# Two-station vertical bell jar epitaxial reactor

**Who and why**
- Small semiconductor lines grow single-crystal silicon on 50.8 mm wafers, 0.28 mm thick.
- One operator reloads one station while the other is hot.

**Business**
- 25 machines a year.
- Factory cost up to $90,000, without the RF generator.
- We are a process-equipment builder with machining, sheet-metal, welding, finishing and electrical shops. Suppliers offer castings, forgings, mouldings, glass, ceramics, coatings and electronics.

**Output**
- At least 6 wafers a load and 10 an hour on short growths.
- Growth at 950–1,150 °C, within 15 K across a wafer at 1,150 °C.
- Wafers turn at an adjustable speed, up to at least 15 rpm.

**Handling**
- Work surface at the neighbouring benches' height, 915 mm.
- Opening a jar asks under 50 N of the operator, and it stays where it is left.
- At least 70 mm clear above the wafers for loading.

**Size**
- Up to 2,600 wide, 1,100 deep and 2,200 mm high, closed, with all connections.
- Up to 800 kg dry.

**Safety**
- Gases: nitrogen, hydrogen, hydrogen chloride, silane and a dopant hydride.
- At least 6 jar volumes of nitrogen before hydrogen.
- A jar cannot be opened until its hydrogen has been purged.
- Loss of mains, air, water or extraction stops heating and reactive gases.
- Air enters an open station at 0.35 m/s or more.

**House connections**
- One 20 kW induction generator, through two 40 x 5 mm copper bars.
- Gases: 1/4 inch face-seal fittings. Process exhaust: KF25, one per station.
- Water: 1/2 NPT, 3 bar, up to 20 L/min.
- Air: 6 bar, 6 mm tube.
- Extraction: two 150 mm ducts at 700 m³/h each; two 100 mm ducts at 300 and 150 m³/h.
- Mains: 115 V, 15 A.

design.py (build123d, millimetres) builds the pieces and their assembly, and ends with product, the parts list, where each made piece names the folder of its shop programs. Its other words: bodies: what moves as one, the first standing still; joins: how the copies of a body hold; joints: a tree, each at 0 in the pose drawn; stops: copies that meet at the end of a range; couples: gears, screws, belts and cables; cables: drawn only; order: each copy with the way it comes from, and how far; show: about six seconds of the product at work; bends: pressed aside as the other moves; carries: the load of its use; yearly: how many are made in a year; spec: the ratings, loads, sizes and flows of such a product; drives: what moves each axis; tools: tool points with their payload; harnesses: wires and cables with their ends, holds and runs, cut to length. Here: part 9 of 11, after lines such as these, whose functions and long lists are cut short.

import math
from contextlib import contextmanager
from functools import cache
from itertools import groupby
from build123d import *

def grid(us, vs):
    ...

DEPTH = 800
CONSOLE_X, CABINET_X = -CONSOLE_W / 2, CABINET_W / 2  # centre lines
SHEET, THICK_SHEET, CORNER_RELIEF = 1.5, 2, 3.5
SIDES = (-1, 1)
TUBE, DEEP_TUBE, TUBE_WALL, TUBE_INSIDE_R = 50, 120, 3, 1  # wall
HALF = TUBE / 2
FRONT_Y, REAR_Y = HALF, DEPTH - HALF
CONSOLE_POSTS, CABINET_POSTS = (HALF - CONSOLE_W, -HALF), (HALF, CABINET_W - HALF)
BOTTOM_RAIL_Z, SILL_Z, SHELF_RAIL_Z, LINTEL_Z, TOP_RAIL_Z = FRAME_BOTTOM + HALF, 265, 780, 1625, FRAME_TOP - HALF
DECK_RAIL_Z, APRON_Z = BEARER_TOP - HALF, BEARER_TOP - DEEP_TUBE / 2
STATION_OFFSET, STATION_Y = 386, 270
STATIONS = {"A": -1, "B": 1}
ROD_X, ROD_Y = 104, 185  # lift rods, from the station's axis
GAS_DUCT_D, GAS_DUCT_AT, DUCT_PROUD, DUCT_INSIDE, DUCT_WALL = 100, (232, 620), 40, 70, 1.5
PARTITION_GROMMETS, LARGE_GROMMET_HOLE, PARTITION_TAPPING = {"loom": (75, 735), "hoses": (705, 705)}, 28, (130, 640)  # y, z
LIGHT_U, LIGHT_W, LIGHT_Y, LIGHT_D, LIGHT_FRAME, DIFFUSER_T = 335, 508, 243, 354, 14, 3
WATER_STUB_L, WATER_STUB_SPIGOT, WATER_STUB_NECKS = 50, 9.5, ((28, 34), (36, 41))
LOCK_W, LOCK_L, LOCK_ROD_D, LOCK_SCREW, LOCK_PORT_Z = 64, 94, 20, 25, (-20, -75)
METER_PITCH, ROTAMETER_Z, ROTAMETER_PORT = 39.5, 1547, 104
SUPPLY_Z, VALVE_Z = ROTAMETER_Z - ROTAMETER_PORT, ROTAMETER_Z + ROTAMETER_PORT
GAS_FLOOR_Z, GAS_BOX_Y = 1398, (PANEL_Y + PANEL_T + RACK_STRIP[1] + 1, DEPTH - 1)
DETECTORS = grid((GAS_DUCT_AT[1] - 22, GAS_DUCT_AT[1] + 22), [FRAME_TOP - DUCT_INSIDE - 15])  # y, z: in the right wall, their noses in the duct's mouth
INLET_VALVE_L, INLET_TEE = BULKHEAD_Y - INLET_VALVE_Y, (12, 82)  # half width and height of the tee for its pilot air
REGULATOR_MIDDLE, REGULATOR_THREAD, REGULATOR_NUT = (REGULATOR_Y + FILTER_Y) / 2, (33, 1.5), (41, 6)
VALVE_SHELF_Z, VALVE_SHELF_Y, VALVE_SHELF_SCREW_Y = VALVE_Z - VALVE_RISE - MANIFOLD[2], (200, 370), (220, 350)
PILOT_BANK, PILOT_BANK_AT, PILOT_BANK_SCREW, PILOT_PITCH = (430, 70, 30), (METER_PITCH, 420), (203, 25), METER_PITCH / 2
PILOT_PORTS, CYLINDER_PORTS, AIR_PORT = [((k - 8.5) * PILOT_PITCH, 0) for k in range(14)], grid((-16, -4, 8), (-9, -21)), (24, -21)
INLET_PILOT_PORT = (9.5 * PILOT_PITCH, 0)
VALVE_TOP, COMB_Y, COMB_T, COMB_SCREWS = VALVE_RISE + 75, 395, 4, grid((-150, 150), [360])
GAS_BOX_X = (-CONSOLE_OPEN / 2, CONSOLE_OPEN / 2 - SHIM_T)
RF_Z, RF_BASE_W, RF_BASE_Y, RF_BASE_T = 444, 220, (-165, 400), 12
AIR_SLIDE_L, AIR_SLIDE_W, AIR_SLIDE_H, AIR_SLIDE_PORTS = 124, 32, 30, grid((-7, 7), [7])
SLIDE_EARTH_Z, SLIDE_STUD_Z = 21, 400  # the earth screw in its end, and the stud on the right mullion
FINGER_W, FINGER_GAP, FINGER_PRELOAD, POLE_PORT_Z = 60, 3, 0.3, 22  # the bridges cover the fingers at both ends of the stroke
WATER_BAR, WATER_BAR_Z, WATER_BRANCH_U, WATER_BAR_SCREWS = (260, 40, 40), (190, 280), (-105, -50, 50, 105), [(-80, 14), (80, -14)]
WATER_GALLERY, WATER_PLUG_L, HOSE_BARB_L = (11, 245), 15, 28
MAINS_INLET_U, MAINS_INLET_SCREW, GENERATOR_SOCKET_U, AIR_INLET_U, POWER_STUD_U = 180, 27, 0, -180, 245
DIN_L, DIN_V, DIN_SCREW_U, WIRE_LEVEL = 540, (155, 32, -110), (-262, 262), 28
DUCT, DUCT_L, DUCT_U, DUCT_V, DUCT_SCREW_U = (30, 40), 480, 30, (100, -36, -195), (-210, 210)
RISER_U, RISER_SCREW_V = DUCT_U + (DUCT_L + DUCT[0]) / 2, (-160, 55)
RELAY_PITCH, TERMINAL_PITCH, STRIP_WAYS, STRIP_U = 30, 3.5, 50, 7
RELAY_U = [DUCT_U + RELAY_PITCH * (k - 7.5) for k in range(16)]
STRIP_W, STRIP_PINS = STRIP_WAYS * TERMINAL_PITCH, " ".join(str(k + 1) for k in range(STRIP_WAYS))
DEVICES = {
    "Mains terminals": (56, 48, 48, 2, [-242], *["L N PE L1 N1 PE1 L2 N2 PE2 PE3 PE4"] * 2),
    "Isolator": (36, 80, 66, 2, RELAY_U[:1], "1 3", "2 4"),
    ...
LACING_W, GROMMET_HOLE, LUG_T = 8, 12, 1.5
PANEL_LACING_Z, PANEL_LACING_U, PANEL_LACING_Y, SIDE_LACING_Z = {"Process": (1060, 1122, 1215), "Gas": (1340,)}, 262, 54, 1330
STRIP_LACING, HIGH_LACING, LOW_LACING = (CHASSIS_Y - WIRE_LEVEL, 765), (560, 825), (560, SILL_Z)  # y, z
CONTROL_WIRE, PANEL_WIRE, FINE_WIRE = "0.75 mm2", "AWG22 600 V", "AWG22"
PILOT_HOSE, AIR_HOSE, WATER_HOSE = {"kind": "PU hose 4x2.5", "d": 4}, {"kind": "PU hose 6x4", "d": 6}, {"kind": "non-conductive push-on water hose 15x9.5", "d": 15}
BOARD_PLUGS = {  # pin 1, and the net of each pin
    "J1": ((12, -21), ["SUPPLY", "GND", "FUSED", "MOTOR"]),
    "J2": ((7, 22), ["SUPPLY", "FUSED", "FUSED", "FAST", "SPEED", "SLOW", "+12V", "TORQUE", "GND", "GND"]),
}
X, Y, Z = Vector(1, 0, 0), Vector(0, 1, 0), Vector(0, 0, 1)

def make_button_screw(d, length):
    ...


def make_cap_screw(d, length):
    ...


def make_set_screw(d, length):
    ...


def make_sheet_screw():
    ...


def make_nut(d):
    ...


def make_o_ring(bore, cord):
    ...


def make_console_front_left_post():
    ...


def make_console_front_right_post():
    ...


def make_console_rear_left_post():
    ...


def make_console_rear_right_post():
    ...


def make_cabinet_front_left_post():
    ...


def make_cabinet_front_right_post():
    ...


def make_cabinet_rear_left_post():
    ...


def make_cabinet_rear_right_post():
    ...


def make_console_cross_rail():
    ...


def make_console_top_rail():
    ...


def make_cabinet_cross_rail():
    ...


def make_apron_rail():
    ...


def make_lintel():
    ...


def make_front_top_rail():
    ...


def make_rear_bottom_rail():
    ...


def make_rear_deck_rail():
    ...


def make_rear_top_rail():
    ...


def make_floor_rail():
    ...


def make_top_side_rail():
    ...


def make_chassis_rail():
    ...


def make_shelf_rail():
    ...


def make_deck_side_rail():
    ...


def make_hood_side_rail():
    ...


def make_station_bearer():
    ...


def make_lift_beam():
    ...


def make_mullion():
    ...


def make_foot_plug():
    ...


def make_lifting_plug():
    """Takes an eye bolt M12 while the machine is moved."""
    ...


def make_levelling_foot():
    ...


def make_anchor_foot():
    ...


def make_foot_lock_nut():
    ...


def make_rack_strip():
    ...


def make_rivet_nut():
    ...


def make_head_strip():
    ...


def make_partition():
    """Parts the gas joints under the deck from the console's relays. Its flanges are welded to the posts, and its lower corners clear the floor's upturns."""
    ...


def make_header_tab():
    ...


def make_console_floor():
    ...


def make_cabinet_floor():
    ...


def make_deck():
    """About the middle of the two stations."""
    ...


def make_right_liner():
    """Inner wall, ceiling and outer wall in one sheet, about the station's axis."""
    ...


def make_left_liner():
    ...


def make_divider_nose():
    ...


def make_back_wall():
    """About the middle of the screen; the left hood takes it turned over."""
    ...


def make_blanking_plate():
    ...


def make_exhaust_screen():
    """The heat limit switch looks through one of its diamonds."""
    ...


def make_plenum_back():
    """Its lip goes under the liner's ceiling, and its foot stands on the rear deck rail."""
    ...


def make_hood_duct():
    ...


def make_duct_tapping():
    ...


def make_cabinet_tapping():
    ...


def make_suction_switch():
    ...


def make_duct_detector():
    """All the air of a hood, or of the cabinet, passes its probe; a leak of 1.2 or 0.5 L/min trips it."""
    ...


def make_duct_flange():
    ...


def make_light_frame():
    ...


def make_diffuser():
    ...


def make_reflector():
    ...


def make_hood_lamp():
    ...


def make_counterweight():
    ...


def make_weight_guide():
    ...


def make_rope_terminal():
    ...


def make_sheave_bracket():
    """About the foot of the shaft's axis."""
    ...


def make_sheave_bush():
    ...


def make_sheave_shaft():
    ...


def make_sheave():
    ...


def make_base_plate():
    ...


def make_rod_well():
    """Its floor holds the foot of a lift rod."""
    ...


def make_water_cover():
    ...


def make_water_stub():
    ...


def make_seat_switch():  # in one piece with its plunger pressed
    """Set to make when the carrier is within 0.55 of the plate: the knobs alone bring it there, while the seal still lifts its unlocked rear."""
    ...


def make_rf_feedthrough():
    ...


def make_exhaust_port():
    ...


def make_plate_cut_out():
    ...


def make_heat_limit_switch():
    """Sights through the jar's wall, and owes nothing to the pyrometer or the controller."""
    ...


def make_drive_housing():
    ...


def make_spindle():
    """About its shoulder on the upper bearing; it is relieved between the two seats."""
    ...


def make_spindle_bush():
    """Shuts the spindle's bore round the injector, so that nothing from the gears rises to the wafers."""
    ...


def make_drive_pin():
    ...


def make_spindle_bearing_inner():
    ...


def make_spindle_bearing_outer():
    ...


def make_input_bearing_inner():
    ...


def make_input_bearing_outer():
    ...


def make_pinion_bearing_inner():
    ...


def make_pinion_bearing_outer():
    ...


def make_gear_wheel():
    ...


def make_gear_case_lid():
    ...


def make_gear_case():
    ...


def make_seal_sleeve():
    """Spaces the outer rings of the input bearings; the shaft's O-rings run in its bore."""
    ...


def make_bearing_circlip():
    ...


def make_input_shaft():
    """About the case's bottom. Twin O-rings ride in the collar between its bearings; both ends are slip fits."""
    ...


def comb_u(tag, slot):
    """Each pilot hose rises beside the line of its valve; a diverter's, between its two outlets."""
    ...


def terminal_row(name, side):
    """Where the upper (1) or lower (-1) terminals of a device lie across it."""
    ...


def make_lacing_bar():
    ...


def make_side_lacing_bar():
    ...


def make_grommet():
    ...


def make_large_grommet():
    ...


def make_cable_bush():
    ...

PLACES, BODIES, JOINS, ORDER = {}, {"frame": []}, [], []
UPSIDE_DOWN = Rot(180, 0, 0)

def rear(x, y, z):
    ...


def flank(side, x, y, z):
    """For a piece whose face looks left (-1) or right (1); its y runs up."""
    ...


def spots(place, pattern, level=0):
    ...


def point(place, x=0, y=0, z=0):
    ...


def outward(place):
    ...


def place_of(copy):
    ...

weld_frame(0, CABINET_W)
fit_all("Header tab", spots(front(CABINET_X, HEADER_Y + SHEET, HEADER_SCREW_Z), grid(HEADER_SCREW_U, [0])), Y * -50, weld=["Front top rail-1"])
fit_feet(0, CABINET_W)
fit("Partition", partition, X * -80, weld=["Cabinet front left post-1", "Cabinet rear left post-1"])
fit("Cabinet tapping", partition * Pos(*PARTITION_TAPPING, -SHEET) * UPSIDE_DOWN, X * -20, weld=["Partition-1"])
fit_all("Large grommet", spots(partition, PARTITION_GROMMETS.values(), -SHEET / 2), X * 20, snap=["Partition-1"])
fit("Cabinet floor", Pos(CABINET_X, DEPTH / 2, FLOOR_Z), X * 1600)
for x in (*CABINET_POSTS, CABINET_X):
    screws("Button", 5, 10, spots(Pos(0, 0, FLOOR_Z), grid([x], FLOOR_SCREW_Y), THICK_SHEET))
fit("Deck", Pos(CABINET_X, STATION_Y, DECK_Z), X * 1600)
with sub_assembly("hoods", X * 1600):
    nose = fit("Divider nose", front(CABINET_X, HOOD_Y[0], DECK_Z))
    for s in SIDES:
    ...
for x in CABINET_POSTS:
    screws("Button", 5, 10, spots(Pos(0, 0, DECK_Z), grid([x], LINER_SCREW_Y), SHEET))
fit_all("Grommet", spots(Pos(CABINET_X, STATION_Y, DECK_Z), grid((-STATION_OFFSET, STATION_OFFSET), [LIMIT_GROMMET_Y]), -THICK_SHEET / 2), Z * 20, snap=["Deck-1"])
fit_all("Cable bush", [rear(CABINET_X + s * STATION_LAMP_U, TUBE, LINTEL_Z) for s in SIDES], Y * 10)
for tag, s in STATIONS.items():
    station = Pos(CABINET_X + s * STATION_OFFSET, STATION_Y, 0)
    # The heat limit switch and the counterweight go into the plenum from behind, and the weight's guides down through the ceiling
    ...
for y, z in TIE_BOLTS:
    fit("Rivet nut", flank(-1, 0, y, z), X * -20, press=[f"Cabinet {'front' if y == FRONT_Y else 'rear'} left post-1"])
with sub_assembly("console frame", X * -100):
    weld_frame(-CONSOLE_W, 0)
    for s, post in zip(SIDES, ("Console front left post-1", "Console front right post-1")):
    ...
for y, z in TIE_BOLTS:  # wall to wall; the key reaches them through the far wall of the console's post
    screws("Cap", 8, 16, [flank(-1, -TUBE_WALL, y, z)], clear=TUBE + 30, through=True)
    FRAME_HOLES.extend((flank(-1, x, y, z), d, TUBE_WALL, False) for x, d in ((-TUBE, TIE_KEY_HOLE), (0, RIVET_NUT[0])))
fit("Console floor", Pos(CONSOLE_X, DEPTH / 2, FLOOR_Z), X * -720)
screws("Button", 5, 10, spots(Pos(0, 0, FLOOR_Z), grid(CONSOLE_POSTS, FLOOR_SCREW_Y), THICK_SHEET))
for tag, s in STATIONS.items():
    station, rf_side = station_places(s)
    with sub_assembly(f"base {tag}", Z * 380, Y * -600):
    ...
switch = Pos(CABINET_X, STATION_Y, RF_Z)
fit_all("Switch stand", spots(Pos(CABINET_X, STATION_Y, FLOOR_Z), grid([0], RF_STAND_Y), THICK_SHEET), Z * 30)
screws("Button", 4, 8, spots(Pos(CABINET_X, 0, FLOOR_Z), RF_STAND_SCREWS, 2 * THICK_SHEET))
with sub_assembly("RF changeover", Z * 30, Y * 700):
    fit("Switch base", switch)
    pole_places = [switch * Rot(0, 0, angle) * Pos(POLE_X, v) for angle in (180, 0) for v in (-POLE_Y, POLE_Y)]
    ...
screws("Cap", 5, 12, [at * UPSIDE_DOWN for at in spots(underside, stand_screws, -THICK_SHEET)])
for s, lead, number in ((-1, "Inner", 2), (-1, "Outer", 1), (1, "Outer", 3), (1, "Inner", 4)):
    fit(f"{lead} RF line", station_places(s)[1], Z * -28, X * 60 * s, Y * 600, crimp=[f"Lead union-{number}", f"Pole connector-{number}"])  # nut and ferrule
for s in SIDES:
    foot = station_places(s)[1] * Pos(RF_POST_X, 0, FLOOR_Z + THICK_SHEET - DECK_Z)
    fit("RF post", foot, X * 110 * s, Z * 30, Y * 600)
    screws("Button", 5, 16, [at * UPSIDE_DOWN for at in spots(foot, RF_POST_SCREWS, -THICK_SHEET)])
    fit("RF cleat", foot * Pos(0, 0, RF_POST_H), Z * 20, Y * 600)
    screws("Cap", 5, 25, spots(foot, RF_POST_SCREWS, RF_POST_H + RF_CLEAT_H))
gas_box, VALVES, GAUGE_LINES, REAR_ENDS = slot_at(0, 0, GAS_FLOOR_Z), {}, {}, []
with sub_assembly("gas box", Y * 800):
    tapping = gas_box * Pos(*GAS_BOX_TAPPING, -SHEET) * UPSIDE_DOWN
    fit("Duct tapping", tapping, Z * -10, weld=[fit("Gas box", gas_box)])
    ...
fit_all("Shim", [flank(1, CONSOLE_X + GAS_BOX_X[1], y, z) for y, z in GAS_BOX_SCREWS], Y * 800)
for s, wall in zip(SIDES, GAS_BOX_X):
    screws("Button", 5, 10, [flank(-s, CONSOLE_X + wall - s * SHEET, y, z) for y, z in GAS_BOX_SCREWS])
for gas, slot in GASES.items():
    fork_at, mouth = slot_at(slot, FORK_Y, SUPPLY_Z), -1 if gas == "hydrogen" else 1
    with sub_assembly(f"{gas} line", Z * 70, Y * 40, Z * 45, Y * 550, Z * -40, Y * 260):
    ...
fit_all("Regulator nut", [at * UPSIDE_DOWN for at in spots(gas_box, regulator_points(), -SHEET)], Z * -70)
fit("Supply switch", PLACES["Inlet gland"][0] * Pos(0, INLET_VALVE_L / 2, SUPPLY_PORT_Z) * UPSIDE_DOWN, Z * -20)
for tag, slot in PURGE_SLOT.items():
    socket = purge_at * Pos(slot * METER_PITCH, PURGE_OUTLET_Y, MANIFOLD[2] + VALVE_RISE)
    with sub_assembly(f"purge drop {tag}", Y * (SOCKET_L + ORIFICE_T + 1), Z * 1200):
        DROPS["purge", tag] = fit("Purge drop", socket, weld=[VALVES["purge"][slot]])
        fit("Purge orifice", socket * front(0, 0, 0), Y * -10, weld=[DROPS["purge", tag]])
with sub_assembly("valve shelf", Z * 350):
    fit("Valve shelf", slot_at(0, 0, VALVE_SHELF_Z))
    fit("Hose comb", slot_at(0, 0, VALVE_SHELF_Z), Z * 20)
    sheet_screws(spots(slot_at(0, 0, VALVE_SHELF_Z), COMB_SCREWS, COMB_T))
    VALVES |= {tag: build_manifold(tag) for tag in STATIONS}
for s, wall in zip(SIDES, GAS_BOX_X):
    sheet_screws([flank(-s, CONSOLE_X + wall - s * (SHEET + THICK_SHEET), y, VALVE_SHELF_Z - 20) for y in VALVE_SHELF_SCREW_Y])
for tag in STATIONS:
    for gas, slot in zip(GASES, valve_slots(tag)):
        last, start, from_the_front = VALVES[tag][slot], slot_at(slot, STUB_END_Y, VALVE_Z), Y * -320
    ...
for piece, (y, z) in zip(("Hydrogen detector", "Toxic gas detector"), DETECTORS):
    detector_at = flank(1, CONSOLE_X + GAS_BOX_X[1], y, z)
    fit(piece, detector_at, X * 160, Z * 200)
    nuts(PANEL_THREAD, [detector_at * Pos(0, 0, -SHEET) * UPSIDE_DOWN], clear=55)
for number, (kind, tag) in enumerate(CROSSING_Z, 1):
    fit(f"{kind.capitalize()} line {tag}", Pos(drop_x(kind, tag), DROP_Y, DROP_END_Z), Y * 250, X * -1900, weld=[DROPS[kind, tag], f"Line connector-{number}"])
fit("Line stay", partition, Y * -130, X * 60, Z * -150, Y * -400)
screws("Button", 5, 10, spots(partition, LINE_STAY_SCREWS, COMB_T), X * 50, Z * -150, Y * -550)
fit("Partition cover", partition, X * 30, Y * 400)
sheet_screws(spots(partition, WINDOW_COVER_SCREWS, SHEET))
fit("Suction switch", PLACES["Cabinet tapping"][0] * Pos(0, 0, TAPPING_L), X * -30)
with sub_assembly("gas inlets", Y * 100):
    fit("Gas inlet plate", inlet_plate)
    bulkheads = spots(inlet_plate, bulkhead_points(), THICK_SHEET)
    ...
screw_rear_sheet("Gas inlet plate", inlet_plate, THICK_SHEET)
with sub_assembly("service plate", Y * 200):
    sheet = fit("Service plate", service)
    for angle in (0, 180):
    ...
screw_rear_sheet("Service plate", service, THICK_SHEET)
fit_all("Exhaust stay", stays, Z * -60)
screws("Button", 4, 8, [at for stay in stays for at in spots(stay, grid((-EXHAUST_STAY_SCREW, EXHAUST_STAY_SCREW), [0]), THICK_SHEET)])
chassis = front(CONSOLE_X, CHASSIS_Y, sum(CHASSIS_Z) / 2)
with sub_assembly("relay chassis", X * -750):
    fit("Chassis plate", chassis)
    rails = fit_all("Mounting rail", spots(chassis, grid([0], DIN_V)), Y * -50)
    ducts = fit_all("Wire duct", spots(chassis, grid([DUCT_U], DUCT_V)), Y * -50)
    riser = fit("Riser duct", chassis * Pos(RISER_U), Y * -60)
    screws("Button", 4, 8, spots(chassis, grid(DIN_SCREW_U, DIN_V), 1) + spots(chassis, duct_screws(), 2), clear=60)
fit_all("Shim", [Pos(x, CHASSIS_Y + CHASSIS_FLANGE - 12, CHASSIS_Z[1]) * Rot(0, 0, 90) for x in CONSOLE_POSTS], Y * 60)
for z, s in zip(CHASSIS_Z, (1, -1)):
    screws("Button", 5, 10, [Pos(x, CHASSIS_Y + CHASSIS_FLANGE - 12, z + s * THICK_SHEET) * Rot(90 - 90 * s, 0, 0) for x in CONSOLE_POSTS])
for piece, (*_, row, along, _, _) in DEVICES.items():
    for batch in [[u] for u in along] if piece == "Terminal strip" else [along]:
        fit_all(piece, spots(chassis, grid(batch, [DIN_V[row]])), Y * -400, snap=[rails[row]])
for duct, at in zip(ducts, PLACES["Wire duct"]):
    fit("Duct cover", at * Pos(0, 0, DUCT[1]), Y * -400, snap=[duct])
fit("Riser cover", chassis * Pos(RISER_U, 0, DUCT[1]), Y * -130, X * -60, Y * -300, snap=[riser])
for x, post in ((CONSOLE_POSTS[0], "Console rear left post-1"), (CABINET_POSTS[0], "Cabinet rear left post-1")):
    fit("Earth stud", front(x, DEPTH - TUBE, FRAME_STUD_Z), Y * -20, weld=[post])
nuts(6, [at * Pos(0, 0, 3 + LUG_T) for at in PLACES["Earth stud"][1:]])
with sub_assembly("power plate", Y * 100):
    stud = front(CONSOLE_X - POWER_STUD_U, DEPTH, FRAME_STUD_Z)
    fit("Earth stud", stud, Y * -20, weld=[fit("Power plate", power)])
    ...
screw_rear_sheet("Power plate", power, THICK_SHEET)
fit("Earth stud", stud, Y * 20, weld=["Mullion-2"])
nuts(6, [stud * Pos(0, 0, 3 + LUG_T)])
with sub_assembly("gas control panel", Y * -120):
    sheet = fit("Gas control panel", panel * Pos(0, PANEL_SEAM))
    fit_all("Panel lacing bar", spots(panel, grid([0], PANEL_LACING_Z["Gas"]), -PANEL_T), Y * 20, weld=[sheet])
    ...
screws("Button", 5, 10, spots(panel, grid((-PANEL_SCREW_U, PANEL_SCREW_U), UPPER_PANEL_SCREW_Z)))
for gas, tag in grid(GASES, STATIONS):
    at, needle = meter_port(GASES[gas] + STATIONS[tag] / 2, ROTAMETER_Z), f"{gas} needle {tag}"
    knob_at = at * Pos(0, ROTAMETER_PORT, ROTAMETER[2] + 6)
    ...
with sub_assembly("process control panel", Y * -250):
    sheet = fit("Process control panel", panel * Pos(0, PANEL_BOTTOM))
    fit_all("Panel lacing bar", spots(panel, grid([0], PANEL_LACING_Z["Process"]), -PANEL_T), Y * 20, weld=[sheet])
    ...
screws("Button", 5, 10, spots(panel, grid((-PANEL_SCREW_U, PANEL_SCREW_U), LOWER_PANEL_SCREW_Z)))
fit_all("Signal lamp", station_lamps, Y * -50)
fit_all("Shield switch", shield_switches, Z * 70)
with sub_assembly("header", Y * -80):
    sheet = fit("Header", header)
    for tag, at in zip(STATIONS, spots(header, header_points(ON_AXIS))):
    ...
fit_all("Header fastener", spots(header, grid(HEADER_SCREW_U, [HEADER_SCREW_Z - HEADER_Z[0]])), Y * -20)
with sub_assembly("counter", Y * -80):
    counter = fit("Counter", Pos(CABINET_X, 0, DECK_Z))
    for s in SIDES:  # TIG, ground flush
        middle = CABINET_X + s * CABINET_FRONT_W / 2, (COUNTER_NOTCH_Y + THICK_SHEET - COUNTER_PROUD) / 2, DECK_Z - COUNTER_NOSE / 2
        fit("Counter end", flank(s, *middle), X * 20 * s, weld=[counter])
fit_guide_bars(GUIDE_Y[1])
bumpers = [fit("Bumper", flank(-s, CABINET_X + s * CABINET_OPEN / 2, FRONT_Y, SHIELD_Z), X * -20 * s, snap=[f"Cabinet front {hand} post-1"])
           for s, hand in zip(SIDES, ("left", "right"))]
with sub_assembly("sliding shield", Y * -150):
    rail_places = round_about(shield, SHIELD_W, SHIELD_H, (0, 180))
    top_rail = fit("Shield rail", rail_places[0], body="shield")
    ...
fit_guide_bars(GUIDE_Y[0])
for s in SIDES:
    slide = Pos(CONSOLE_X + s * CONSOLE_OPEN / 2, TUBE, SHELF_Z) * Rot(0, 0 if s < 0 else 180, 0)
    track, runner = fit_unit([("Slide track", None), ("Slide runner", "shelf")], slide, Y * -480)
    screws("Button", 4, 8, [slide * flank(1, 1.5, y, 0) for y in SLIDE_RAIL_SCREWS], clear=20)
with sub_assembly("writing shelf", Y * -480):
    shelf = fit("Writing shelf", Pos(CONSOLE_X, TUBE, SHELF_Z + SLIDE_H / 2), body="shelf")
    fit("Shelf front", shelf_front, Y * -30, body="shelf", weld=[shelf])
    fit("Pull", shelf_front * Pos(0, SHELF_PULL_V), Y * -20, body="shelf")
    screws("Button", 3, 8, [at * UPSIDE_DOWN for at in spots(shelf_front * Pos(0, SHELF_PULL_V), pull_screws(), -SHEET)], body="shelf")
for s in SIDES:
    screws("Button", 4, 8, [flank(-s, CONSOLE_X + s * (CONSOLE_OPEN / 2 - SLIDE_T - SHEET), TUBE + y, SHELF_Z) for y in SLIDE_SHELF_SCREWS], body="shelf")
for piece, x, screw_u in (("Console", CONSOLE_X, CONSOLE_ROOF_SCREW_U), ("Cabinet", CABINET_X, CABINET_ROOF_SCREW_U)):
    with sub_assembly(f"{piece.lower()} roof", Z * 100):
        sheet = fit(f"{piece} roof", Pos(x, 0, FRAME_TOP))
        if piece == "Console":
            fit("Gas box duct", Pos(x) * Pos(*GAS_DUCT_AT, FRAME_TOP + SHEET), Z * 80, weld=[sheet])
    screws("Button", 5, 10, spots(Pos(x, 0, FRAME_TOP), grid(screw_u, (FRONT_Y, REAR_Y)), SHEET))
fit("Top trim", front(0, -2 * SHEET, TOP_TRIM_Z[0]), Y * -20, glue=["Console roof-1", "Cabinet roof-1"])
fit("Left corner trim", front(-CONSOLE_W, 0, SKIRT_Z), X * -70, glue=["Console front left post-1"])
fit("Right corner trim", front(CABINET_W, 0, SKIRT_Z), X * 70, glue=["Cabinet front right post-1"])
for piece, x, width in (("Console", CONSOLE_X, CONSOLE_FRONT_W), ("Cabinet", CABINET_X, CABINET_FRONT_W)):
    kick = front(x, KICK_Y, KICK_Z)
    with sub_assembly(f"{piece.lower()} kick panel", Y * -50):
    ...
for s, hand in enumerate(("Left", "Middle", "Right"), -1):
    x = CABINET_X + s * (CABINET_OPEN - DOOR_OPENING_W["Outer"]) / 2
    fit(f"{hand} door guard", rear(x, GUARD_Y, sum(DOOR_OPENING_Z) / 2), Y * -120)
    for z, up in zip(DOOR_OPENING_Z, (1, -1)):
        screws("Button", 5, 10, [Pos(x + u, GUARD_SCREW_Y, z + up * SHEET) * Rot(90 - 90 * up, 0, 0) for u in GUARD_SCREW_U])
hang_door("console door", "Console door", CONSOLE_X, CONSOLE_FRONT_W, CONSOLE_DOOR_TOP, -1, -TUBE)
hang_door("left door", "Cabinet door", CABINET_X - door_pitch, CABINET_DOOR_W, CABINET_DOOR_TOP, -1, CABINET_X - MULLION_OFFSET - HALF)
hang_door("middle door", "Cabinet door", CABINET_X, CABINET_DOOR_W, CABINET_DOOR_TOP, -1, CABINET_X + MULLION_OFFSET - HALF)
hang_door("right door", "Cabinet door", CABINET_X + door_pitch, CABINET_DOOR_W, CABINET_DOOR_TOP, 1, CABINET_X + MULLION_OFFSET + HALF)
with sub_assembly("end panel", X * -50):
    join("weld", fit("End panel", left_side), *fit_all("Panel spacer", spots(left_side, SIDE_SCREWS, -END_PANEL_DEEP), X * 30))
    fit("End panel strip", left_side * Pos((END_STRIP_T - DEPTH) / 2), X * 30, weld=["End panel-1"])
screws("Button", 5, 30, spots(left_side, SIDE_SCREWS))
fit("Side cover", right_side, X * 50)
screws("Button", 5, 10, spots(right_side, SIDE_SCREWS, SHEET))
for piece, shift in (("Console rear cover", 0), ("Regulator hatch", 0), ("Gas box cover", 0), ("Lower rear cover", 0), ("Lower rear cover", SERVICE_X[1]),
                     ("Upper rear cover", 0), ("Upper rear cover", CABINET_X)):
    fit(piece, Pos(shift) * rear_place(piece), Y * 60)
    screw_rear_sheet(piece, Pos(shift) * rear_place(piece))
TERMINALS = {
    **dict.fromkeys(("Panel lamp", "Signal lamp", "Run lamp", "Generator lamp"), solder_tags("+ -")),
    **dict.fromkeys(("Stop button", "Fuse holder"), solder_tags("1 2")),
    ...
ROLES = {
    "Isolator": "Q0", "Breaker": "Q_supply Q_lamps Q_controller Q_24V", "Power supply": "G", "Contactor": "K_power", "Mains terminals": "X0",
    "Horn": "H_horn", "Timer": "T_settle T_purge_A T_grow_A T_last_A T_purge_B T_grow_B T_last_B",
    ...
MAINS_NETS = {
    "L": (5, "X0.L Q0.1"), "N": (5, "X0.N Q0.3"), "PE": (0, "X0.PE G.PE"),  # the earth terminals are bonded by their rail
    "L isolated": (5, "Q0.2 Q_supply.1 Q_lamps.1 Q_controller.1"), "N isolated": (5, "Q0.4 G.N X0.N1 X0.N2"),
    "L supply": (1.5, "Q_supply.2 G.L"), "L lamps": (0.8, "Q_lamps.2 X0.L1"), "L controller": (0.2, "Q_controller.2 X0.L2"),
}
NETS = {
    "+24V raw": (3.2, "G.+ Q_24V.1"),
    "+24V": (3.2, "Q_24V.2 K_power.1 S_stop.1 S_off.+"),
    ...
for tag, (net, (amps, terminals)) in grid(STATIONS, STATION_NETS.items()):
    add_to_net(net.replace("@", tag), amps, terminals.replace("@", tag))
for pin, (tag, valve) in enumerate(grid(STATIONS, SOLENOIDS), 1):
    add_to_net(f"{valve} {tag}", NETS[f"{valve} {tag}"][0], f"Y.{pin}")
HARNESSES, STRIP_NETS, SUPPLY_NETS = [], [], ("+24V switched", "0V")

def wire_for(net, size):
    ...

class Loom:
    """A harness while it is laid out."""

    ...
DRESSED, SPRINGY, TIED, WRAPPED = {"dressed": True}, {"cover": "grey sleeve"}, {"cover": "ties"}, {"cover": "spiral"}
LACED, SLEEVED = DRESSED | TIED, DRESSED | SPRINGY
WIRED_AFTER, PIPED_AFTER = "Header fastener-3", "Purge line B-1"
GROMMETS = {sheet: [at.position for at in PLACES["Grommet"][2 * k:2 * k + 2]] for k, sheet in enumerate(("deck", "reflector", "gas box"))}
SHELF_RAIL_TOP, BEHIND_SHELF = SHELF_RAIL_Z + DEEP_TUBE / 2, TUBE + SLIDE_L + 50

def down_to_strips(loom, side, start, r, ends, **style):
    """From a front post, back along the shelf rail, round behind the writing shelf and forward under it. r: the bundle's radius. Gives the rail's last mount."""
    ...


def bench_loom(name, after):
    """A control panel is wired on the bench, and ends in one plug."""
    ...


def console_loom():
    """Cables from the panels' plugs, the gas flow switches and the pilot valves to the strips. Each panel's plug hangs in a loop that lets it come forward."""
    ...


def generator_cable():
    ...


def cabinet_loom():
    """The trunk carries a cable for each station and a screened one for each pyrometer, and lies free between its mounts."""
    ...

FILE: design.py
def header_loom():
    """A cable for the gas box's sensors, and one for each station."""
    loom, x, y, z = Loom("Header loom", WIRED_AFTER, **TIED), CONSOLE_POSTS[1] + 12, TUBE + 8, TOP_RAIL_Z - HALF - 6
    posts = loom.mounts("Console front right post-1", Z, *((x, y, v) for v in (940, 1100, SIDE_LACING_Z - 55, 1440, 1600, 1745)))
    loom.run(*posts[:2], loom.jacket_end((x, y, SIDE_LACING_Z - 85), Z), *posts[2:])
    bar = loom.ties("Side lacing bar-1", Y, *((CONSOLE_POSTS[1], v, SIDE_LACING_Z - LACING_W / 2 - 5) for v in (115, 280, 450)))
    fork = loom.run(posts[2], *bar, (-55, 510, SIDE_LACING_Z - 30), loom.hold((-70, 600, SIDE_LACING_Z - 35), Y), **LACED)
    loom.run(fork, loom.leaves[loom.part("B_gas_box")][0] - Z * 30, "B_gas_box", **LACED)
    below, under = loom.leaves[loom.part("B_supply")][0] - Z * 25, GAS_FLOOR_Z - SHEET - 2.5
    loom.run(fork, (-140, below.Y - 40, SIDE_LACING_Z - 15), *loom.mounts("Gas box-1", -X, *((u, below.Y, under) for u in (-200, -330, -460))), below + X * 35, below, "B_supply", **LACED)
    behind = loom.leaves[loom.part("B_air")][0] + Y * 20
    loom.run(bar[2], (-80, behind.Y - 30, SIDE_LACING_Z - 15), behind - Z * 50, behind, "B_air", **DRESSED)
    wall, level = CONSOLE_X + GAS_BOX_X[1] + 3.5, DETECTORS[0][1] - 60
    fork = loom.run(posts[-2], (x, y + 30, level - 100), *loom.mounts("Gas box-1", Y, *((wall, v, level) for v in (170, 320, 470, GAS_DUCT_AT[1]))), **LACED)
    for role in ("B_toxic", "B_leak"):
        beside = loom.leaves[loom.part(role)][0] + X * 25
        loom.run(fork, beside - Z * 45, beside, role, **DRESSED)
    trunk = [posts[-1], (HALF - 10, y, z - 22), (TUBE + 10, y, z - 8)]
    for number, tag in enumerate(STATIONS, 1):
        jacket = loom.jacket_end((CABINET_X + 80 if number > 1 else 2 * TUBE, TUBE - 10, z), X)
        between = loom.mounts("Front top rail-1", X, (CABINET_X - 40, TUBE - 10, z)) if number > 1 else []
        trunk, grommet = [*trunk, *between, jacket], GROMMETS["reflector"][number - 1]
        ends = loom.part(f"B_shield_{tag}"), loom.plug("J1", tag, 5.08, 24), loom.part(f"H_heat_{tag}"), loom.part(f"B_duct_{tag}")
        for at, end in sorted((loom.leaves[end][0].X, end) for end in ends):
            trunk = [loom.run(*trunk, *loom.mounts("Front top rail-1", X, (at - 30, TUBE - 10, z)))]
            way = {"H_h": [grommet + Z * 20, grommet - Z * 26, (at, TUBE + 12, LINTEL_Z)], "J1_": [(at - 5, 65, z - 25)]}.get(end[:3], [])
            if end.startswith("B_duct"):
                way = [(at - 10, 75, z - 20), *loom.mounts(f"Reflector-{number}", Y, *((at, v, grommet.Z + 4) for v in (200, 430)))]
            loom.run(*trunk, *way, end, **SLEEVED)
            if end.startswith("B_duct"):
                detector = loom.part(f"B_leak_{tag}")
                loom.run(way[-1], loom.leaves[detector][0] - Y * 35, detector, **SLEEVED)
    down_to_strips(loom, 1, posts[0], 8, loom.connect(list(loom.ends)))


def rotation_loom(tag):
    loom = Loom(f"Rotation control {tag}", "@header", FINE_WIRE, **DRESSED)
    plug = loom.plug("J2", tag, 2.54, 16)
    fork = loom.run(plug, loom.hold(loom.leaves[plug][0] + Y * 30 - Z * 10, -Z))
    for role in (f"F_{tag}", f"H_turn_{tag}", f"R_speed_{tag}", f"R_torque_{tag}"):
        loom.run(fork, loom.part(role))
    for pin, (net, terminal) in enumerate(zip(BOARD_PLUGS["J2"][1], "F_@.1 F_@.2 H_turn_@.+ R_speed_@.3 R_speed_@.2 R_speed_@.1 R_torque_@.3 R_torque_@.2 R_torque_@.1 H_turn_@.-".split()), 1):
        loom.chain(net, 0.5 if pin < 3 else 0.02, [f"{plug}.{pin}", terminal.replace("@", tag)])


def chassis_loom():
    """In the ducts; the wires of each device leave by the slot before it."""
    def at(u, v):
        return point(chassis, u, v, WIRE_LEVEL)

    loom, home, branches = Loom("Chassis wiring", "Terminal strip-3", **DRESSED), {}, {}
    for piece, (_, high, _, row, along, *_) in DEVICES.items():
        for (number, role), side in grid(list(enumerate(ROLES.get(piece, "").split())), [1] if piece == "Mains terminals" else SIDES):
            pins, place = terminal_row(piece, side), PLACES[piece][number] * Pos(0, side * high / 2, WIRE_LEVEL) * Rot(-90 * side, 0, 0)
            end = loom.end(f"{role}_{'upper' if side > 0 else 'lower'}", f"{piece}-{number + 1}", "ferrule", place, {pin: (u, 0) for pin, u in pins.items()})
            branches.setdefault((row - (side > 0), min(u for u in RELAY_U if u >= along[number])), []).append(end)
            home |= {f"{role}.{pin}": f"{end}.{pin}" for pin in pins}
    used = [way for way, net in enumerate(STRIP_NETS) if net != "spare"]
    for u, ways in groupby(used, key=lambda way: min(RELAY_U, key=lambda u: abs(u - STRIP_U + 1.5 * STRIP_W - (way + 0.5) * TERMINAL_PITCH))):
        for _, group in groupby(ways, key=lambda way: way // STRIP_WAYS):
            group = list(group)
            branches.setdefault((0, u), []).append(end := loom.strip_end(group, -1))
            home |= {way: f"{end}.{way + 1}" for way in group}
    forks = []
    for duct, v in enumerate(DUCT_V):
        slots = [u for u in RELAY_U[::-1] if (duct, u) in branches]
        forks.append([loom.hold(at(u + 10, v), -X) for u in slots if u > slots[-1] or len(branches[duct, u]) > 1])
        loom.run(*forks[-1], **DRESSED, **{"in": f"Wire duct-{duct + 1}"})
        for k, u in enumerate(slots):
            for end in branches[duct, u]:
                beyond, above = loom.leaves[end][0].X < CONSOLE_X + DUCT_U - DUCT_L / 2, loom.leaves[end][0].Z - at(u, v)[2]
                slot = at(u - 30, v) if beyond else at(u, v + math.copysign(DUCT[0] / 2 + 2, above))
                way = [forks[-1][-1], at(u, v)] if k == len(forks[-1]) else [forks[-1][k], slot] if abs(loom.leaves[end][0].X - slot[0]) > 4 else [forks[-1][k]]
                loom.ends[loom.run(*way, end)] = loom.ends.pop(end)
    (upper, *_), (middle, *_), (lower, *_) = forks
    tee = loom.run(middle, loom.hold(at(RISER_U, DUCT_V[1] + 35), -Z))
    loom.run(upper, at(RISER_U, DUCT_V[0] - 30), tee, at(RISER_U, DUCT_V[2] + 30), lower, **DRESSED, **{"in": "Riser duct-1"})
    for net, (amps, terminals) in (MAINS_NETS | NETS).items():
        loom.chain(net, amps, [home[key] for key in (*terminals.split(), *(way for way, other in enumerate(STRIP_NETS) if other == net)) if key in home])
    loom.wires.append(["0V>PE", home["G.0V"], home["X0.PE1"], wire_for("PE", loom.wire), 0])  # the supply's second minus terminal is earthed


def mains_loom():
    loom, (x, right), (y, z) = Loom("Mains", WIRED_AFTER, dressed=True, cover="black sleeve"), CONSOLE_POSTS, HIGH_LACING
    entry = PLACES["Mains terminals"][0] * Pos(0, -DEVICES["Mains terminals"][1] / 2, WIRE_LEVEL) * Rot(90, 0, 0)
    block_end = loom.end("X0", "Mains terminals-1", "ferrule", entry, {pin: (u, 0) for pin, u in terminal_row("Mains terminals", -1).items()})
    inner, low, top = x + HALF + 7.5, SILL_Z - 15, LINTEL_Z + HALF + 4
    rail = loom.mounts("Chassis rail-1", Y, (inner, 400, low), (inner, y - 70, low), (inner, 650, low))
    loom.run(block_end, entry.position - Z * 100, *rail, loom.part("X_mains"))
    loom.run(rail[2], (inner, 700, low - 25), loom.part("PE_console"), **DRESSED)
    loom.run(rail[2], (inner + 15, 610, low), (inner + 45, 625, low), (CONSOLE_X - POWER_STUD_U, DEPTH - 25, low - 10), loom.part("PE_plate"), **DRESSED)
    loom.run(rail[1], (inner + 20, y - 10, low), *loom.ties("Lacing bar-3", X, *((u, y, SILL_Z - 6) for u in (-560, -330, -110))),
             (-70, y + 5, low - 25), (0, 680, low - 25), loom.part("PE_cabinet"), **DRESSED)
    by, place, pins = TERMINALS["Controller mains"]
    across_bar = loom.ties("Lacing bar-2", X, *((u, y, z + 10.2) for u in (-570, -350, -130)))
    loom.run(rail[2], *loom.mounts("Console rear left post-1", Z, *((inner, REAR_Y - 15, v) for v in (350, 540, 730))), *loom.mounts("Shelf rail-1", -Y, (inner, 640, z)), *across_bar)
    loom.run(across_bar[0], loom.end("N_mains", "Controller case-1", by, PLACES["Controller case"][0] * place, pins))
    beam_y, post = STATION_Y + ROD_Y - HALF - 4, (right + 15, DEPTH - TUBE - 4)
    fork = loom.run(across_bar[-1], (right - 20, y + 50, SHELF_RAIL_TOP + 12), *loom.mounts("Console rear right post-1", Z, *((*post, v) for v in (930, 1150, 1380, 1600))),
                    (*post, top + 5), *loom.mounts("Hood side rail-1", -Y, (HALF, 660, top), (HALF, 470, top)), (TUBE + 10, beam_y - 8, top),
                    *loom.mounts("Lift beam-1", X, *((u, beam_y, LINTEL_Z) for u in (140, 420, 700))), loom.hold((CABINET_X, beam_y - 50, LINTEL_Z), -Y))
    near = loom.run(fork, loom.hold((CABINET_X, LIGHT_Y - 30, LINTEL_Z), -Y))
    lamps = [loom.run(start, loom.part(role)) for start, role in ((fork, "E_2"), (fork, "E_4"), (near, "E_3"), (near, "E_1"))]
    for pin, nets in (("L", ("L", "L lamps", "L controller")), ("N", ("N", "N isolated", "N isolated")), ("PE", ("PE",) * 3)):
        for net, way, ends, amps in zip(nets, ("", "1", "2"), (["X_mains"], lamps, ["N_mains"]), (5, 0.8, 0.2)):
            loom.chain(net, amps * (pin != "PE"), [f"X0.{pin}{way}", *(f"{end}.{pin}" for end in ends)])
    for source, role in zip(("X0.PE3", "X0.PE4", "X_mains.PE"), ROLES["Earth stud"].split()[1:]):
        loom.chain("PE", 0, [source, f"{role}.1"])


def slide_earth():
    """Whatever tracks across the changeover goes to the frame, and not into the reed switches' wires."""
    loom, lug = Loom("Slide earth", WIRED_AFTER, **DRESSED), switch * Pos(AIR_SLIDE_L / 2, 0, SLIDE_EARTH_Z)
    slide, stud = loom.end("slide", "Air slide-1", "ring M4", lug), loom.part("PE_slide")
    loom.ends[slide]["row"], loom.ends[stud]["row"] = list(X), list(Y)
    above_stud = loom.leaves[stud][0] + Vector(0, 10, 25)
    loom.run(slide, point(lug, 5, 0, 26), point(lug, 100, 0, 26), above_stud + Vector(-10, 40, 25), above_stud, stud)
    loom.chain("PE", 0, [f"{slide}.1", f"{stud}.1"])


# ---- Hoses
def pilot_hoses():
    """From the bank up through the comb, and down onto each bellows valve."""
    valves = sorted((comb_u(tag, slot) if tag in STATIONS else slot * METER_PITCH, tag, slot) for tag in VALVES for slot in VALVES[tag])
    for number, (port, (u, tag, slot)) in enumerate(zip(spots(PLACES["Pilot valve bank"][0], PILOT_PORTS), valves), 1):
        loom, top = Loom(f"Pilot hose {number}", "@gas box"), place_of(VALVES[tag][slot]) * Pos(0, 0, VALVE_TOP)
        ends = loom.end("bank", "Pilot valve bank-1", "fitting", port), loom.end("valve", VALVES[tag][slot], "fitting", top)
        crown, comb = top.position + Z * {"A": 80, "B": 45, "purge": 34}[tag], Vector(CONSOLE_X + u, COMB_Y, VALVE_SHELF_Z + COMB_T / 2)
        loom.ends["valve"]["after"] = PIPED_AFTER
        rise = [loom.hold(comb, Z, by="Hose comb-1", after=PIPED_AFTER)] if tag in STATIONS else []
        loom.run(ends[0], port.position + Z * 60, *rise, (comb.X, COMB_Y - 5, crown.Z - 25), crown + Y * 30, ends[1])
        loom.hose(PILOT_HOSE, *ends)


def inlet_hoses():
    """One solenoid opens the four inlet valves; the hose runs from tee to tee."""
    reach, high = INLET_TEE
    source, port = "Pilot valve bank-1", PLACES["Pilot valve bank"][0] * Pos(*INLET_PILOT_PORT)
    for number, at in reversed(list(enumerate(PLACES["Inlet valve"], 1))):
        loom, (left, right) = Loom(f"Inlet hose {number}", PIPED_AFTER), (at * flank(s, s * reach, INLET_VALVE_L / 2, high) for s in SIDES)
        ends = loom.end("from", source, "fitting", port), loom.end("to", f"Inlet valve-{number}", "fitting", right)
        wall = Vector(CONSOLE_X + GAS_BOX_X[1] - SHEET - 2.5, REGULATOR_MIDDLE, SUPPLY_Z + high)
        way = [port.position + Z * 70, *loom.mounts("Gas box-1", Y, wall), right.position + Vector(60, -20, 0)] if "bank" in source else []
        loom.run(ends[0], *way, ends[1])
        loom.hose(PILOT_HOSE, *ends)
        source, port = f"Inlet valve-{number}", left


def cylinder_hoses():
    loom, bank, x = Loom("Cylinder hoses", WIRED_AFTER, **TIED), PLACES["Pilot valve bank"][0] * flank(1, PILOT_BANK[0] / 2, 0, 0), -TUBE - 7
    *ports, supply = (loom.end(f"port{k}", "Pilot valve bank-1", "fitting", at) for k, at in enumerate(spots(bank, [*CYLINDER_PORTS, AIR_PORT]), 1))
    root, corner = loom.ties("Side lacing bar-1", Y, *((CONSOLE_POSTS[1] - 11, y, SIDE_LACING_Z + 4) for y in (520, 660)))
    for port in (*ports, supply):
        loom.run(port, root)
    fork = loom.run(root, corner, (x - 6, DEPTH - TUBE - 10, SIDE_LACING_Z - 15), *loom.mounts("Console rear right post-1", -Z, *((x, REAR_Y, z) for z in (1240, 1000, 760))))
    inlet = loom.end("inlet", "Air inlet-1", "fitting", PLACES["Air inlet"][0] * Pos(0, 0, -22) * UPSIDE_DOWN)
    loom.hose(AIR_HOSE, supply, loom.run(fork, *loom.mounts("Console rear right post-1", -Z, *((x + 4, REAR_Y, z) for z in (540, 320))), (-120, 720, 190), inlet))
    under = DECK_RAIL_Z - HALF - 6
    trunk, far_ends = [fork, (x, DEPTH - TUBE - 15, 690), (-15, DEPTH - TUBE - 40, 685), (TUBE, *PARTITION_GROMMETS["hoses"]), (125, DEPTH - TUBE - 15, 760)], []
    lock_ports = [[at * rear(0, LOCK_W / 2, z) for z in LOCK_PORT_Z] for at in PLACES["Lock cylinder"]]
    slide_ports = spots(switch * flank(-1, -AIR_SLIDE_L / 2, 0, 0), AIR_SLIDE_PORTS)
    for copy, places, u in (("Lock cylinder-1", lock_ports[0], 200), ("Air slide-1", slide_ports, 480), ("Lock cylinder-2", lock_ports[1], 1040)):
        trunk = [loom.run(*trunk, *loom.mounts("Rear deck rail-1", X, *([(CABINET_X, REAR_Y, under)] if u > CABINET_X else []), (u, REAR_Y, under)))]
        before = (places[0].position + places[1].position) / 2 + outward(places[0]) * 80
        edge = [point(switch, -RF_BASE_W / 2 - 4, y, 2 - RF_BASE_T) for y in (385, 150)]
        way = [(600, 740, 700), (655, 745, 470), *loom.mounts("Switch base-1", -Y, *edge), before + Vector(-35, 40, -15)] if places is slide_ports else [before + Vector(-55, 75, 0)]
        fork = loom.run(*trunk, *way, loom.hold(before, -outward(places[0])))
        far_ends += [loom.run(fork, loom.end(f"cylinder{len(far_ends) + k}", copy, "fitting", at)) for k, at in enumerate(places, 1)]
    for ends in zip(ports, far_ends):
        loom.hose(PILOT_HOSE, *ends)


def water_hoses(tag, s):
    """Each hose to a coil or a bus bar is over half a metre long, so that little RF leaks through the water."""
    def end(loom, piece, number, tip):
        return loom.end(piece.split()[-1] + str(number), f"{piece}-{number}", "fitting", PLACES[piece][number - 1] * Pos(0, 0, tip))

    def at(u, y, z):
        return CABINET_X + s * u, y, z

    outer, inner = (4, 3) if s < 0 else (1, 2)
    for k, (way, z) in enumerate(zip(("supply", "return"), WATER_BAR_Z)):
        manifold_end = (lambda loom, n: end(loom, "Flow switch", n, 87)) if k else (lambda loom, n: end(loom, "Hose barb", n + 4, HOSE_BARB_L))
        loom, u = Loom(f"Coil {way} {tag}", WIRED_AFTER), 230 - 45 * k
        ends = manifold_end(loom, inner), end(loom, "Hose barb", (2 - k if s < 0 else 3 + k), HOSE_BARB_L)
        loom.run(ends[0], at(110, 595, z), at(u, 540, z + 60), at(u, 470 + 20 * k, 400), at(u, 320 + 65 * k, RF_Z + POLE_PORT_Z), ends[1])
        loom.hose(WATER_HOSE, *ends)
        loom, u = Loom(f"Plate {way} {tag}", WIRED_AFTER), STATION_OFFSET + 20 - 40 * k
        stub = end(loom, "Water stub", (1 + k if s < 0 else 4 - k), WATER_STUB_L)
        if k:
            ends = manifold_end(loom, outer), stub
            loom.run(ends[0], at(170, 615, z), at(u - 90, 660, z), at(u, 660, z + 100), at(u, 640, 620), at(u, 470, 740), ends[1])
        else:  # by way of a bus bar
            feed = Loom(f"Bar supply {tag}", WIRED_AFTER)
            fed = manifold_end(feed, outer), end(feed, "Tube barb", 3 - s, HOSE_BARB_L)
            feed.run(fed[0], at(150, 640, z), at(260, 590, z + 20), at(320, 590, 330), at(270, 620, RF_Z), fed[1])
            feed.hose(WATER_HOSE, *fed)
            ends = end(loom, "Tube barb", 2 - s, HOSE_BARB_L), stub
            loom.run(ends[0], at(260, 480, 490), at(u - 30, 520, 530), at(u, 520, 640), at(u, 450, 750), stub)
        loom.hose(WATER_HOSE, *ends)


bench_loom("Gas", "Toggle switch-3")
bench_loom("Process", "Controller case-1")
for lay in (console_loom, generator_cable, cabinet_loom, header_loom, chassis_loom, mains_loom, slide_earth, pilot_hoses, inlet_hoses, cylinder_hoses):
    lay()
for tag, s in STATIONS.items():
    rotation_loom(tag)
    water_hoses(tag, s)

if __name__ == "__main__":
    assembly = Compound(children=[
        PLACES["Cabinet front left post"][0] * make_cabinet_front_left_post(),  # Cabinet front left post-1
        *[at * make_foot_plug() for at in PLACES["Foot plug"]],  # Foot plug
        *[at * make_cabinet_cross_rail() for at in PLACES["Cabinet cross rail"]],  # Cabinet cross rail
        PLACES["Cabinet front right post"][0] * make_cabinet_front_right_post(),  # Cabinet front right post-1
        *[at * make_lifting_plug() for at in PLACES["Lifting plug"]],  # Lifting plug
        PLACES["Apron rail"][0] * make_apron_rail(),  # Apron rail-1
        PLACES["Lintel"][0] * make_lintel(),  # Lintel-1

        PLACES["Front top rail"][0] * make_front_top_rail(),  # Front top rail-1
        *[at * make_floor_rail() for at in PLACES["Floor rail"]],  # Floor rail
        PLACES["Cabinet rear left post"][0] * make_cabinet_rear_left_post(),  # Cabinet rear left post-1
        PLACES["Rear bottom rail"][0] * make_rear_bottom_rail(),  # Rear bottom rail-1
        PLACES["Cabinet rear right post"][0] * make_cabinet_rear_right_post(),  # Cabinet rear right post-1
        PLACES["Rear deck rail"][0] * make_rear_deck_rail(),  # Rear deck rail-1
        PLACES["Rear top rail"][0] * make_rear_top_rail(),  # Rear top rail-1
        *[at * make_top_side_rail() for at in PLACES["Top side rail"]],  # Top side rail
        *[at * make_deck_side_rail() for at in PLACES["Deck side rail"]],  # Deck side rail
        *[at * make_hood_side_rail() for at in PLACES["Hood side rail"]],  # Hood side rail
        *[at * make_station_bearer() for at in PLACES["Station bearer"]],  # Station bearer
        PLACES["Lift beam"][0] * make_lift_beam(),  # Lift beam-1
        *[at * make_mullion() for at in PLACES["Mullion"]],  # Mullion
        *[at * make_header_tab() for at in PLACES["Header tab"]],  # Header tab
        *[at * make_levelling_foot() for at in PLACES["Levelling foot"]],  # Levelling foot
        *[at * make_foot_lock_nut() for at in PLACES["Foot lock nut"]],  # Foot lock nut
        *[at * make_anchor_foot() for at in PLACES["Anchor foot"]],  # Anchor foot
        PLACES["Partition"][0] * make_partition(),  # Partition-1
        *[at * make_cabinet_tapping() for at in PLACES["Cabinet tapping"]],  # Cabinet tapping
        *[at * make_large_grommet() for at in PLACES["Large grommet"]],  # Large grommet
        PLACES["Cabinet floor"][0] * make_cabinet_floor(),  # Cabinet floor-1
        *[at * make_button_screw(5, 10) for at in PLACES["Button screw M5x10"]],  # Button screw M5x10
        PLACES["Deck"][0] * make_deck(),  # Deck-1
        PLACES["Divider nose"][0] * make_divider_nose(),  # Divider nose-1
        PLACES["Left liner"][0] * make_left_liner(),  # Left liner-1
        *[at * make_back_wall() for at in PLACES["Back wall"]],  # Back wall
        *[at * make_blanking_plate() for at in PLACES["Blanking plate"]],  # Blanking plate
        *[at * make_plenum_back() for at in PLACES["Plenum back"]],  # Plenum back
        PLACES["Right liner"][0] * make_right_liner(),  # Right liner-1
        *[at * make_light_frame() for at in PLACES["Light frame"]],  # Light frame
        *[at * make_diffuser() for at in PLACES["Diffuser"]],  # Diffuser
        *[at * make_grommet() for at in PLACES["Grommet"]],  # Grommet
        *[at * make_cable_bush() for at in PLACES["Cable bush"]],  # Cable bush
        *[at * make_counterweight() for at in PLACES["Counterweight"]],  # Counterweight
        *[at * make_rope_terminal() for at in PLACES["Rope terminal"]],  # Rope terminal
        *[at * make_weight_guide() for at in PLACES["Weight guide"]],  # Weight guide
        *[at * make_nut(6) for at in PLACES["Nut M6"]],  # Nut M6
        *[at * make_sheave_bracket() for at in PLACES["Sheave bracket"]],  # Sheave bracket
        *[at * make_sheave_bush() for at in PLACES["Sheave bush"]],  # Sheave bush
        *[at * make_sheave_shaft() for at in PLACES["Sheave shaft"]],  # Sheave shaft
        *[at * make_sheave() for at in PLACES["Sheave"]],  # Sheave
        *[at * make_set_screw(4, 8) for at in PLACES["Set screw M4x8"]],  # Set screw M4x8
        *[at * make_cap_screw(5, 12) for at in PLACES["Cap screw M5x12"]],  # Cap screw M5x12
        *[at * make_exhaust_screen() for at in PLACES["Exhaust screen"]],  # Exhaust screen
        *[at * make_heat_limit_switch() for at in PLACES["Heat limit switch"]],  # Heat limit switch
        *[at * make_nut(12) for at in PLACES["Nut M12"]],  # Nut M12
        *[at * make_sheet_screw() for at in PLACES["Sheet screw"]],  # Sheet screw
        *[at * make_duct_flange() for at in PLACES["Duct flange"]],  # Duct flange
        *[at * make_hood_duct() for at in PLACES["Hood duct"]],  # Hood duct
        *[at * make_duct_tapping() for at in PLACES["Duct tapping"]],  # Duct tapping
        *[at * make_suction_switch() for at in PLACES["Suction switch"]],  # Suction switch
        *[at * make_duct_detector() for at in PLACES["Duct detector"]],  # Duct detector
        *[at * make_reflector() for at in PLACES["Reflector"]],  # Reflector
        *[at * make_hood_lamp() for at in PLACES["Hood lamp"]],  # Hood lamp
        *[at * make_button_screw(4, 10) for at in PLACES["Button screw M4x10"]],  # Button screw M4x10
        PLACES["Console front left post"][0] * make_console_front_left_post(),  # Console front left post-1
        *[at * make_console_cross_rail() for at in PLACES["Console cross rail"]],  # Console cross rail
        PLACES["Console front right post"][0] * make_console_front_right_post(),  # Console front right post-1
        *[at * make_console_top_rail() for at in PLACES["Console top rail"]],  # Console top rail
        PLACES["Console rear left post"][0] * make_console_rear_left_post(),  # Console rear left post-1
        PLACES["Console rear right post"][0] * make_console_rear_right_post(),  # Console rear right post-1
        *[at * make_chassis_rail() for at in PLACES["Chassis rail"]],  # Chassis rail
        *[at * make_shelf_rail() for at in PLACES["Shelf rail"]],  # Shelf rail
        *[at * make_rack_strip() for at in PLACES["Rack strip"]],  # Rack strip
        PLACES["Head strip"][0] * make_head_strip(),  # Head strip-1
        PLACES["Side lacing bar"][0] * make_side_lacing_bar(),  # Side lacing bar-1
        *[at * make_lacing_bar() for at in PLACES["Lacing bar"]],  # Lacing bar
        *[at * make_cap_screw(8, 16) for at in PLACES["Cap screw M8x16"]],  # Cap screw M8x16
        *[at * make_rivet_nut() for at in PLACES["Rivet nut"]],  # Rivet nut
        PLACES["Console floor"][0] * make_console_floor(),  # Console floor-1
        *[at * make_base_plate() for at in PLACES["Base plate"]],  # Base plate
        *[at * make_water_cover() for at in PLACES["Water cover"]],  # Water cover
        *[at * make_water_stub() for at in PLACES["Water stub"]],  # Water stub
        *[at * make_rod_well() for at in PLACES["Rod well"]],  # Rod well
        *[at * make_rf_feedthrough() for at in PLACES["RF feedthrough"]],  # RF feedthrough
        *[at * make_o_ring(48, 2.5) for at in PLACES["O-ring 48x2.5"]],  # O-ring 48x2.5
        *[at * make_exhaust_port() for at in PLACES["Exhaust port"]],  # Exhaust port
        *[at * make_cap_screw(5, 20) for at in PLACES["Cap screw M5x20"]],  # Cap screw M5x20
        *[at * make_seat_switch() for at in PLACES["Seat switch"]],  # Seat switch
        *[at * make_plate_cut_out() for at in PLACES["Plate cut-out"]],  # Plate cut-out
        *[at * make_drive_housing() for at in PLACES["Drive housing"]],  # Drive housing
        *[at * make_spindle_bearing_inner() for at in PLACES["Spindle bearing inner"]],  # Spindle bearing inner
        *[at * make_spindle_bearing_outer() for at in PLACES["Spindle bearing outer"]],  # Spindle bearing outer
        *[at * make_spindle() for at in PLACES["Spindle"]],  # Spindle
        *[at * make_spindle_bush() for at in PLACES["Spindle bush"]],  # Spindle bush
        *[at * make_drive_pin() for at in PLACES["Drive pin"]],  # Drive pin
        *[at * make_o_ring(42, 2.5) for at in PLACES["O-ring 42x2.5"]],  # O-ring 42x2.5
        *[at * make_gear_case_lid() for at in PLACES["Gear case lid"]],  # Gear case lid
        *[at * make_cap_screw(5, 16) for at in PLACES["Cap screw M5x16"]],  # Cap screw M5x16
        *[at * make_gear_wheel() for at in PLACES["Gear wheel"]],  # Gear wheel
        *[at * make_set_screw(4, 6) for at in PLACES["Set screw M4x6"]],  # Set screw M4x6
        *[at * make_gear_case() for at in PLACES["Gear case"]],  # Gear case
        *[at * make_input_bearing_inner() for at in PLACES["Input bearing inner"]],  # Input bearing inner
        *[at * make_input_bearing_outer() for at in PLACES["Input bearing outer"]],  # Input bearing outer
        *[at * make_seal_sleeve() for at in PLACES["Seal sleeve"]],  # Seal sleeve
        *[at * make_o_ring(15, 1) for at in PLACES["O-ring 15x1"]],  # O-ring 15x1
        *[at * make_input_shaft() for at in PLACES["Input shaft"]],  # Input shaft
        *[at * make_o_ring(8.5, 2) for at in PLACES["O-ring 8.5x2"]],  # O-ring 8.5x2
        *[at * make_pinion_bearing_inner() for at in PLACES["Pinion bearing inner"]],  # Pinion bearing inner
        *[at * make_pinion_bearing_outer() for at in PLACES["Pinion bearing outer"]],  # Pinion bearing outer
        *[at * make_bearing_circlip() for at in PLACES["Bearing circlip"]],  # Bearing circlip
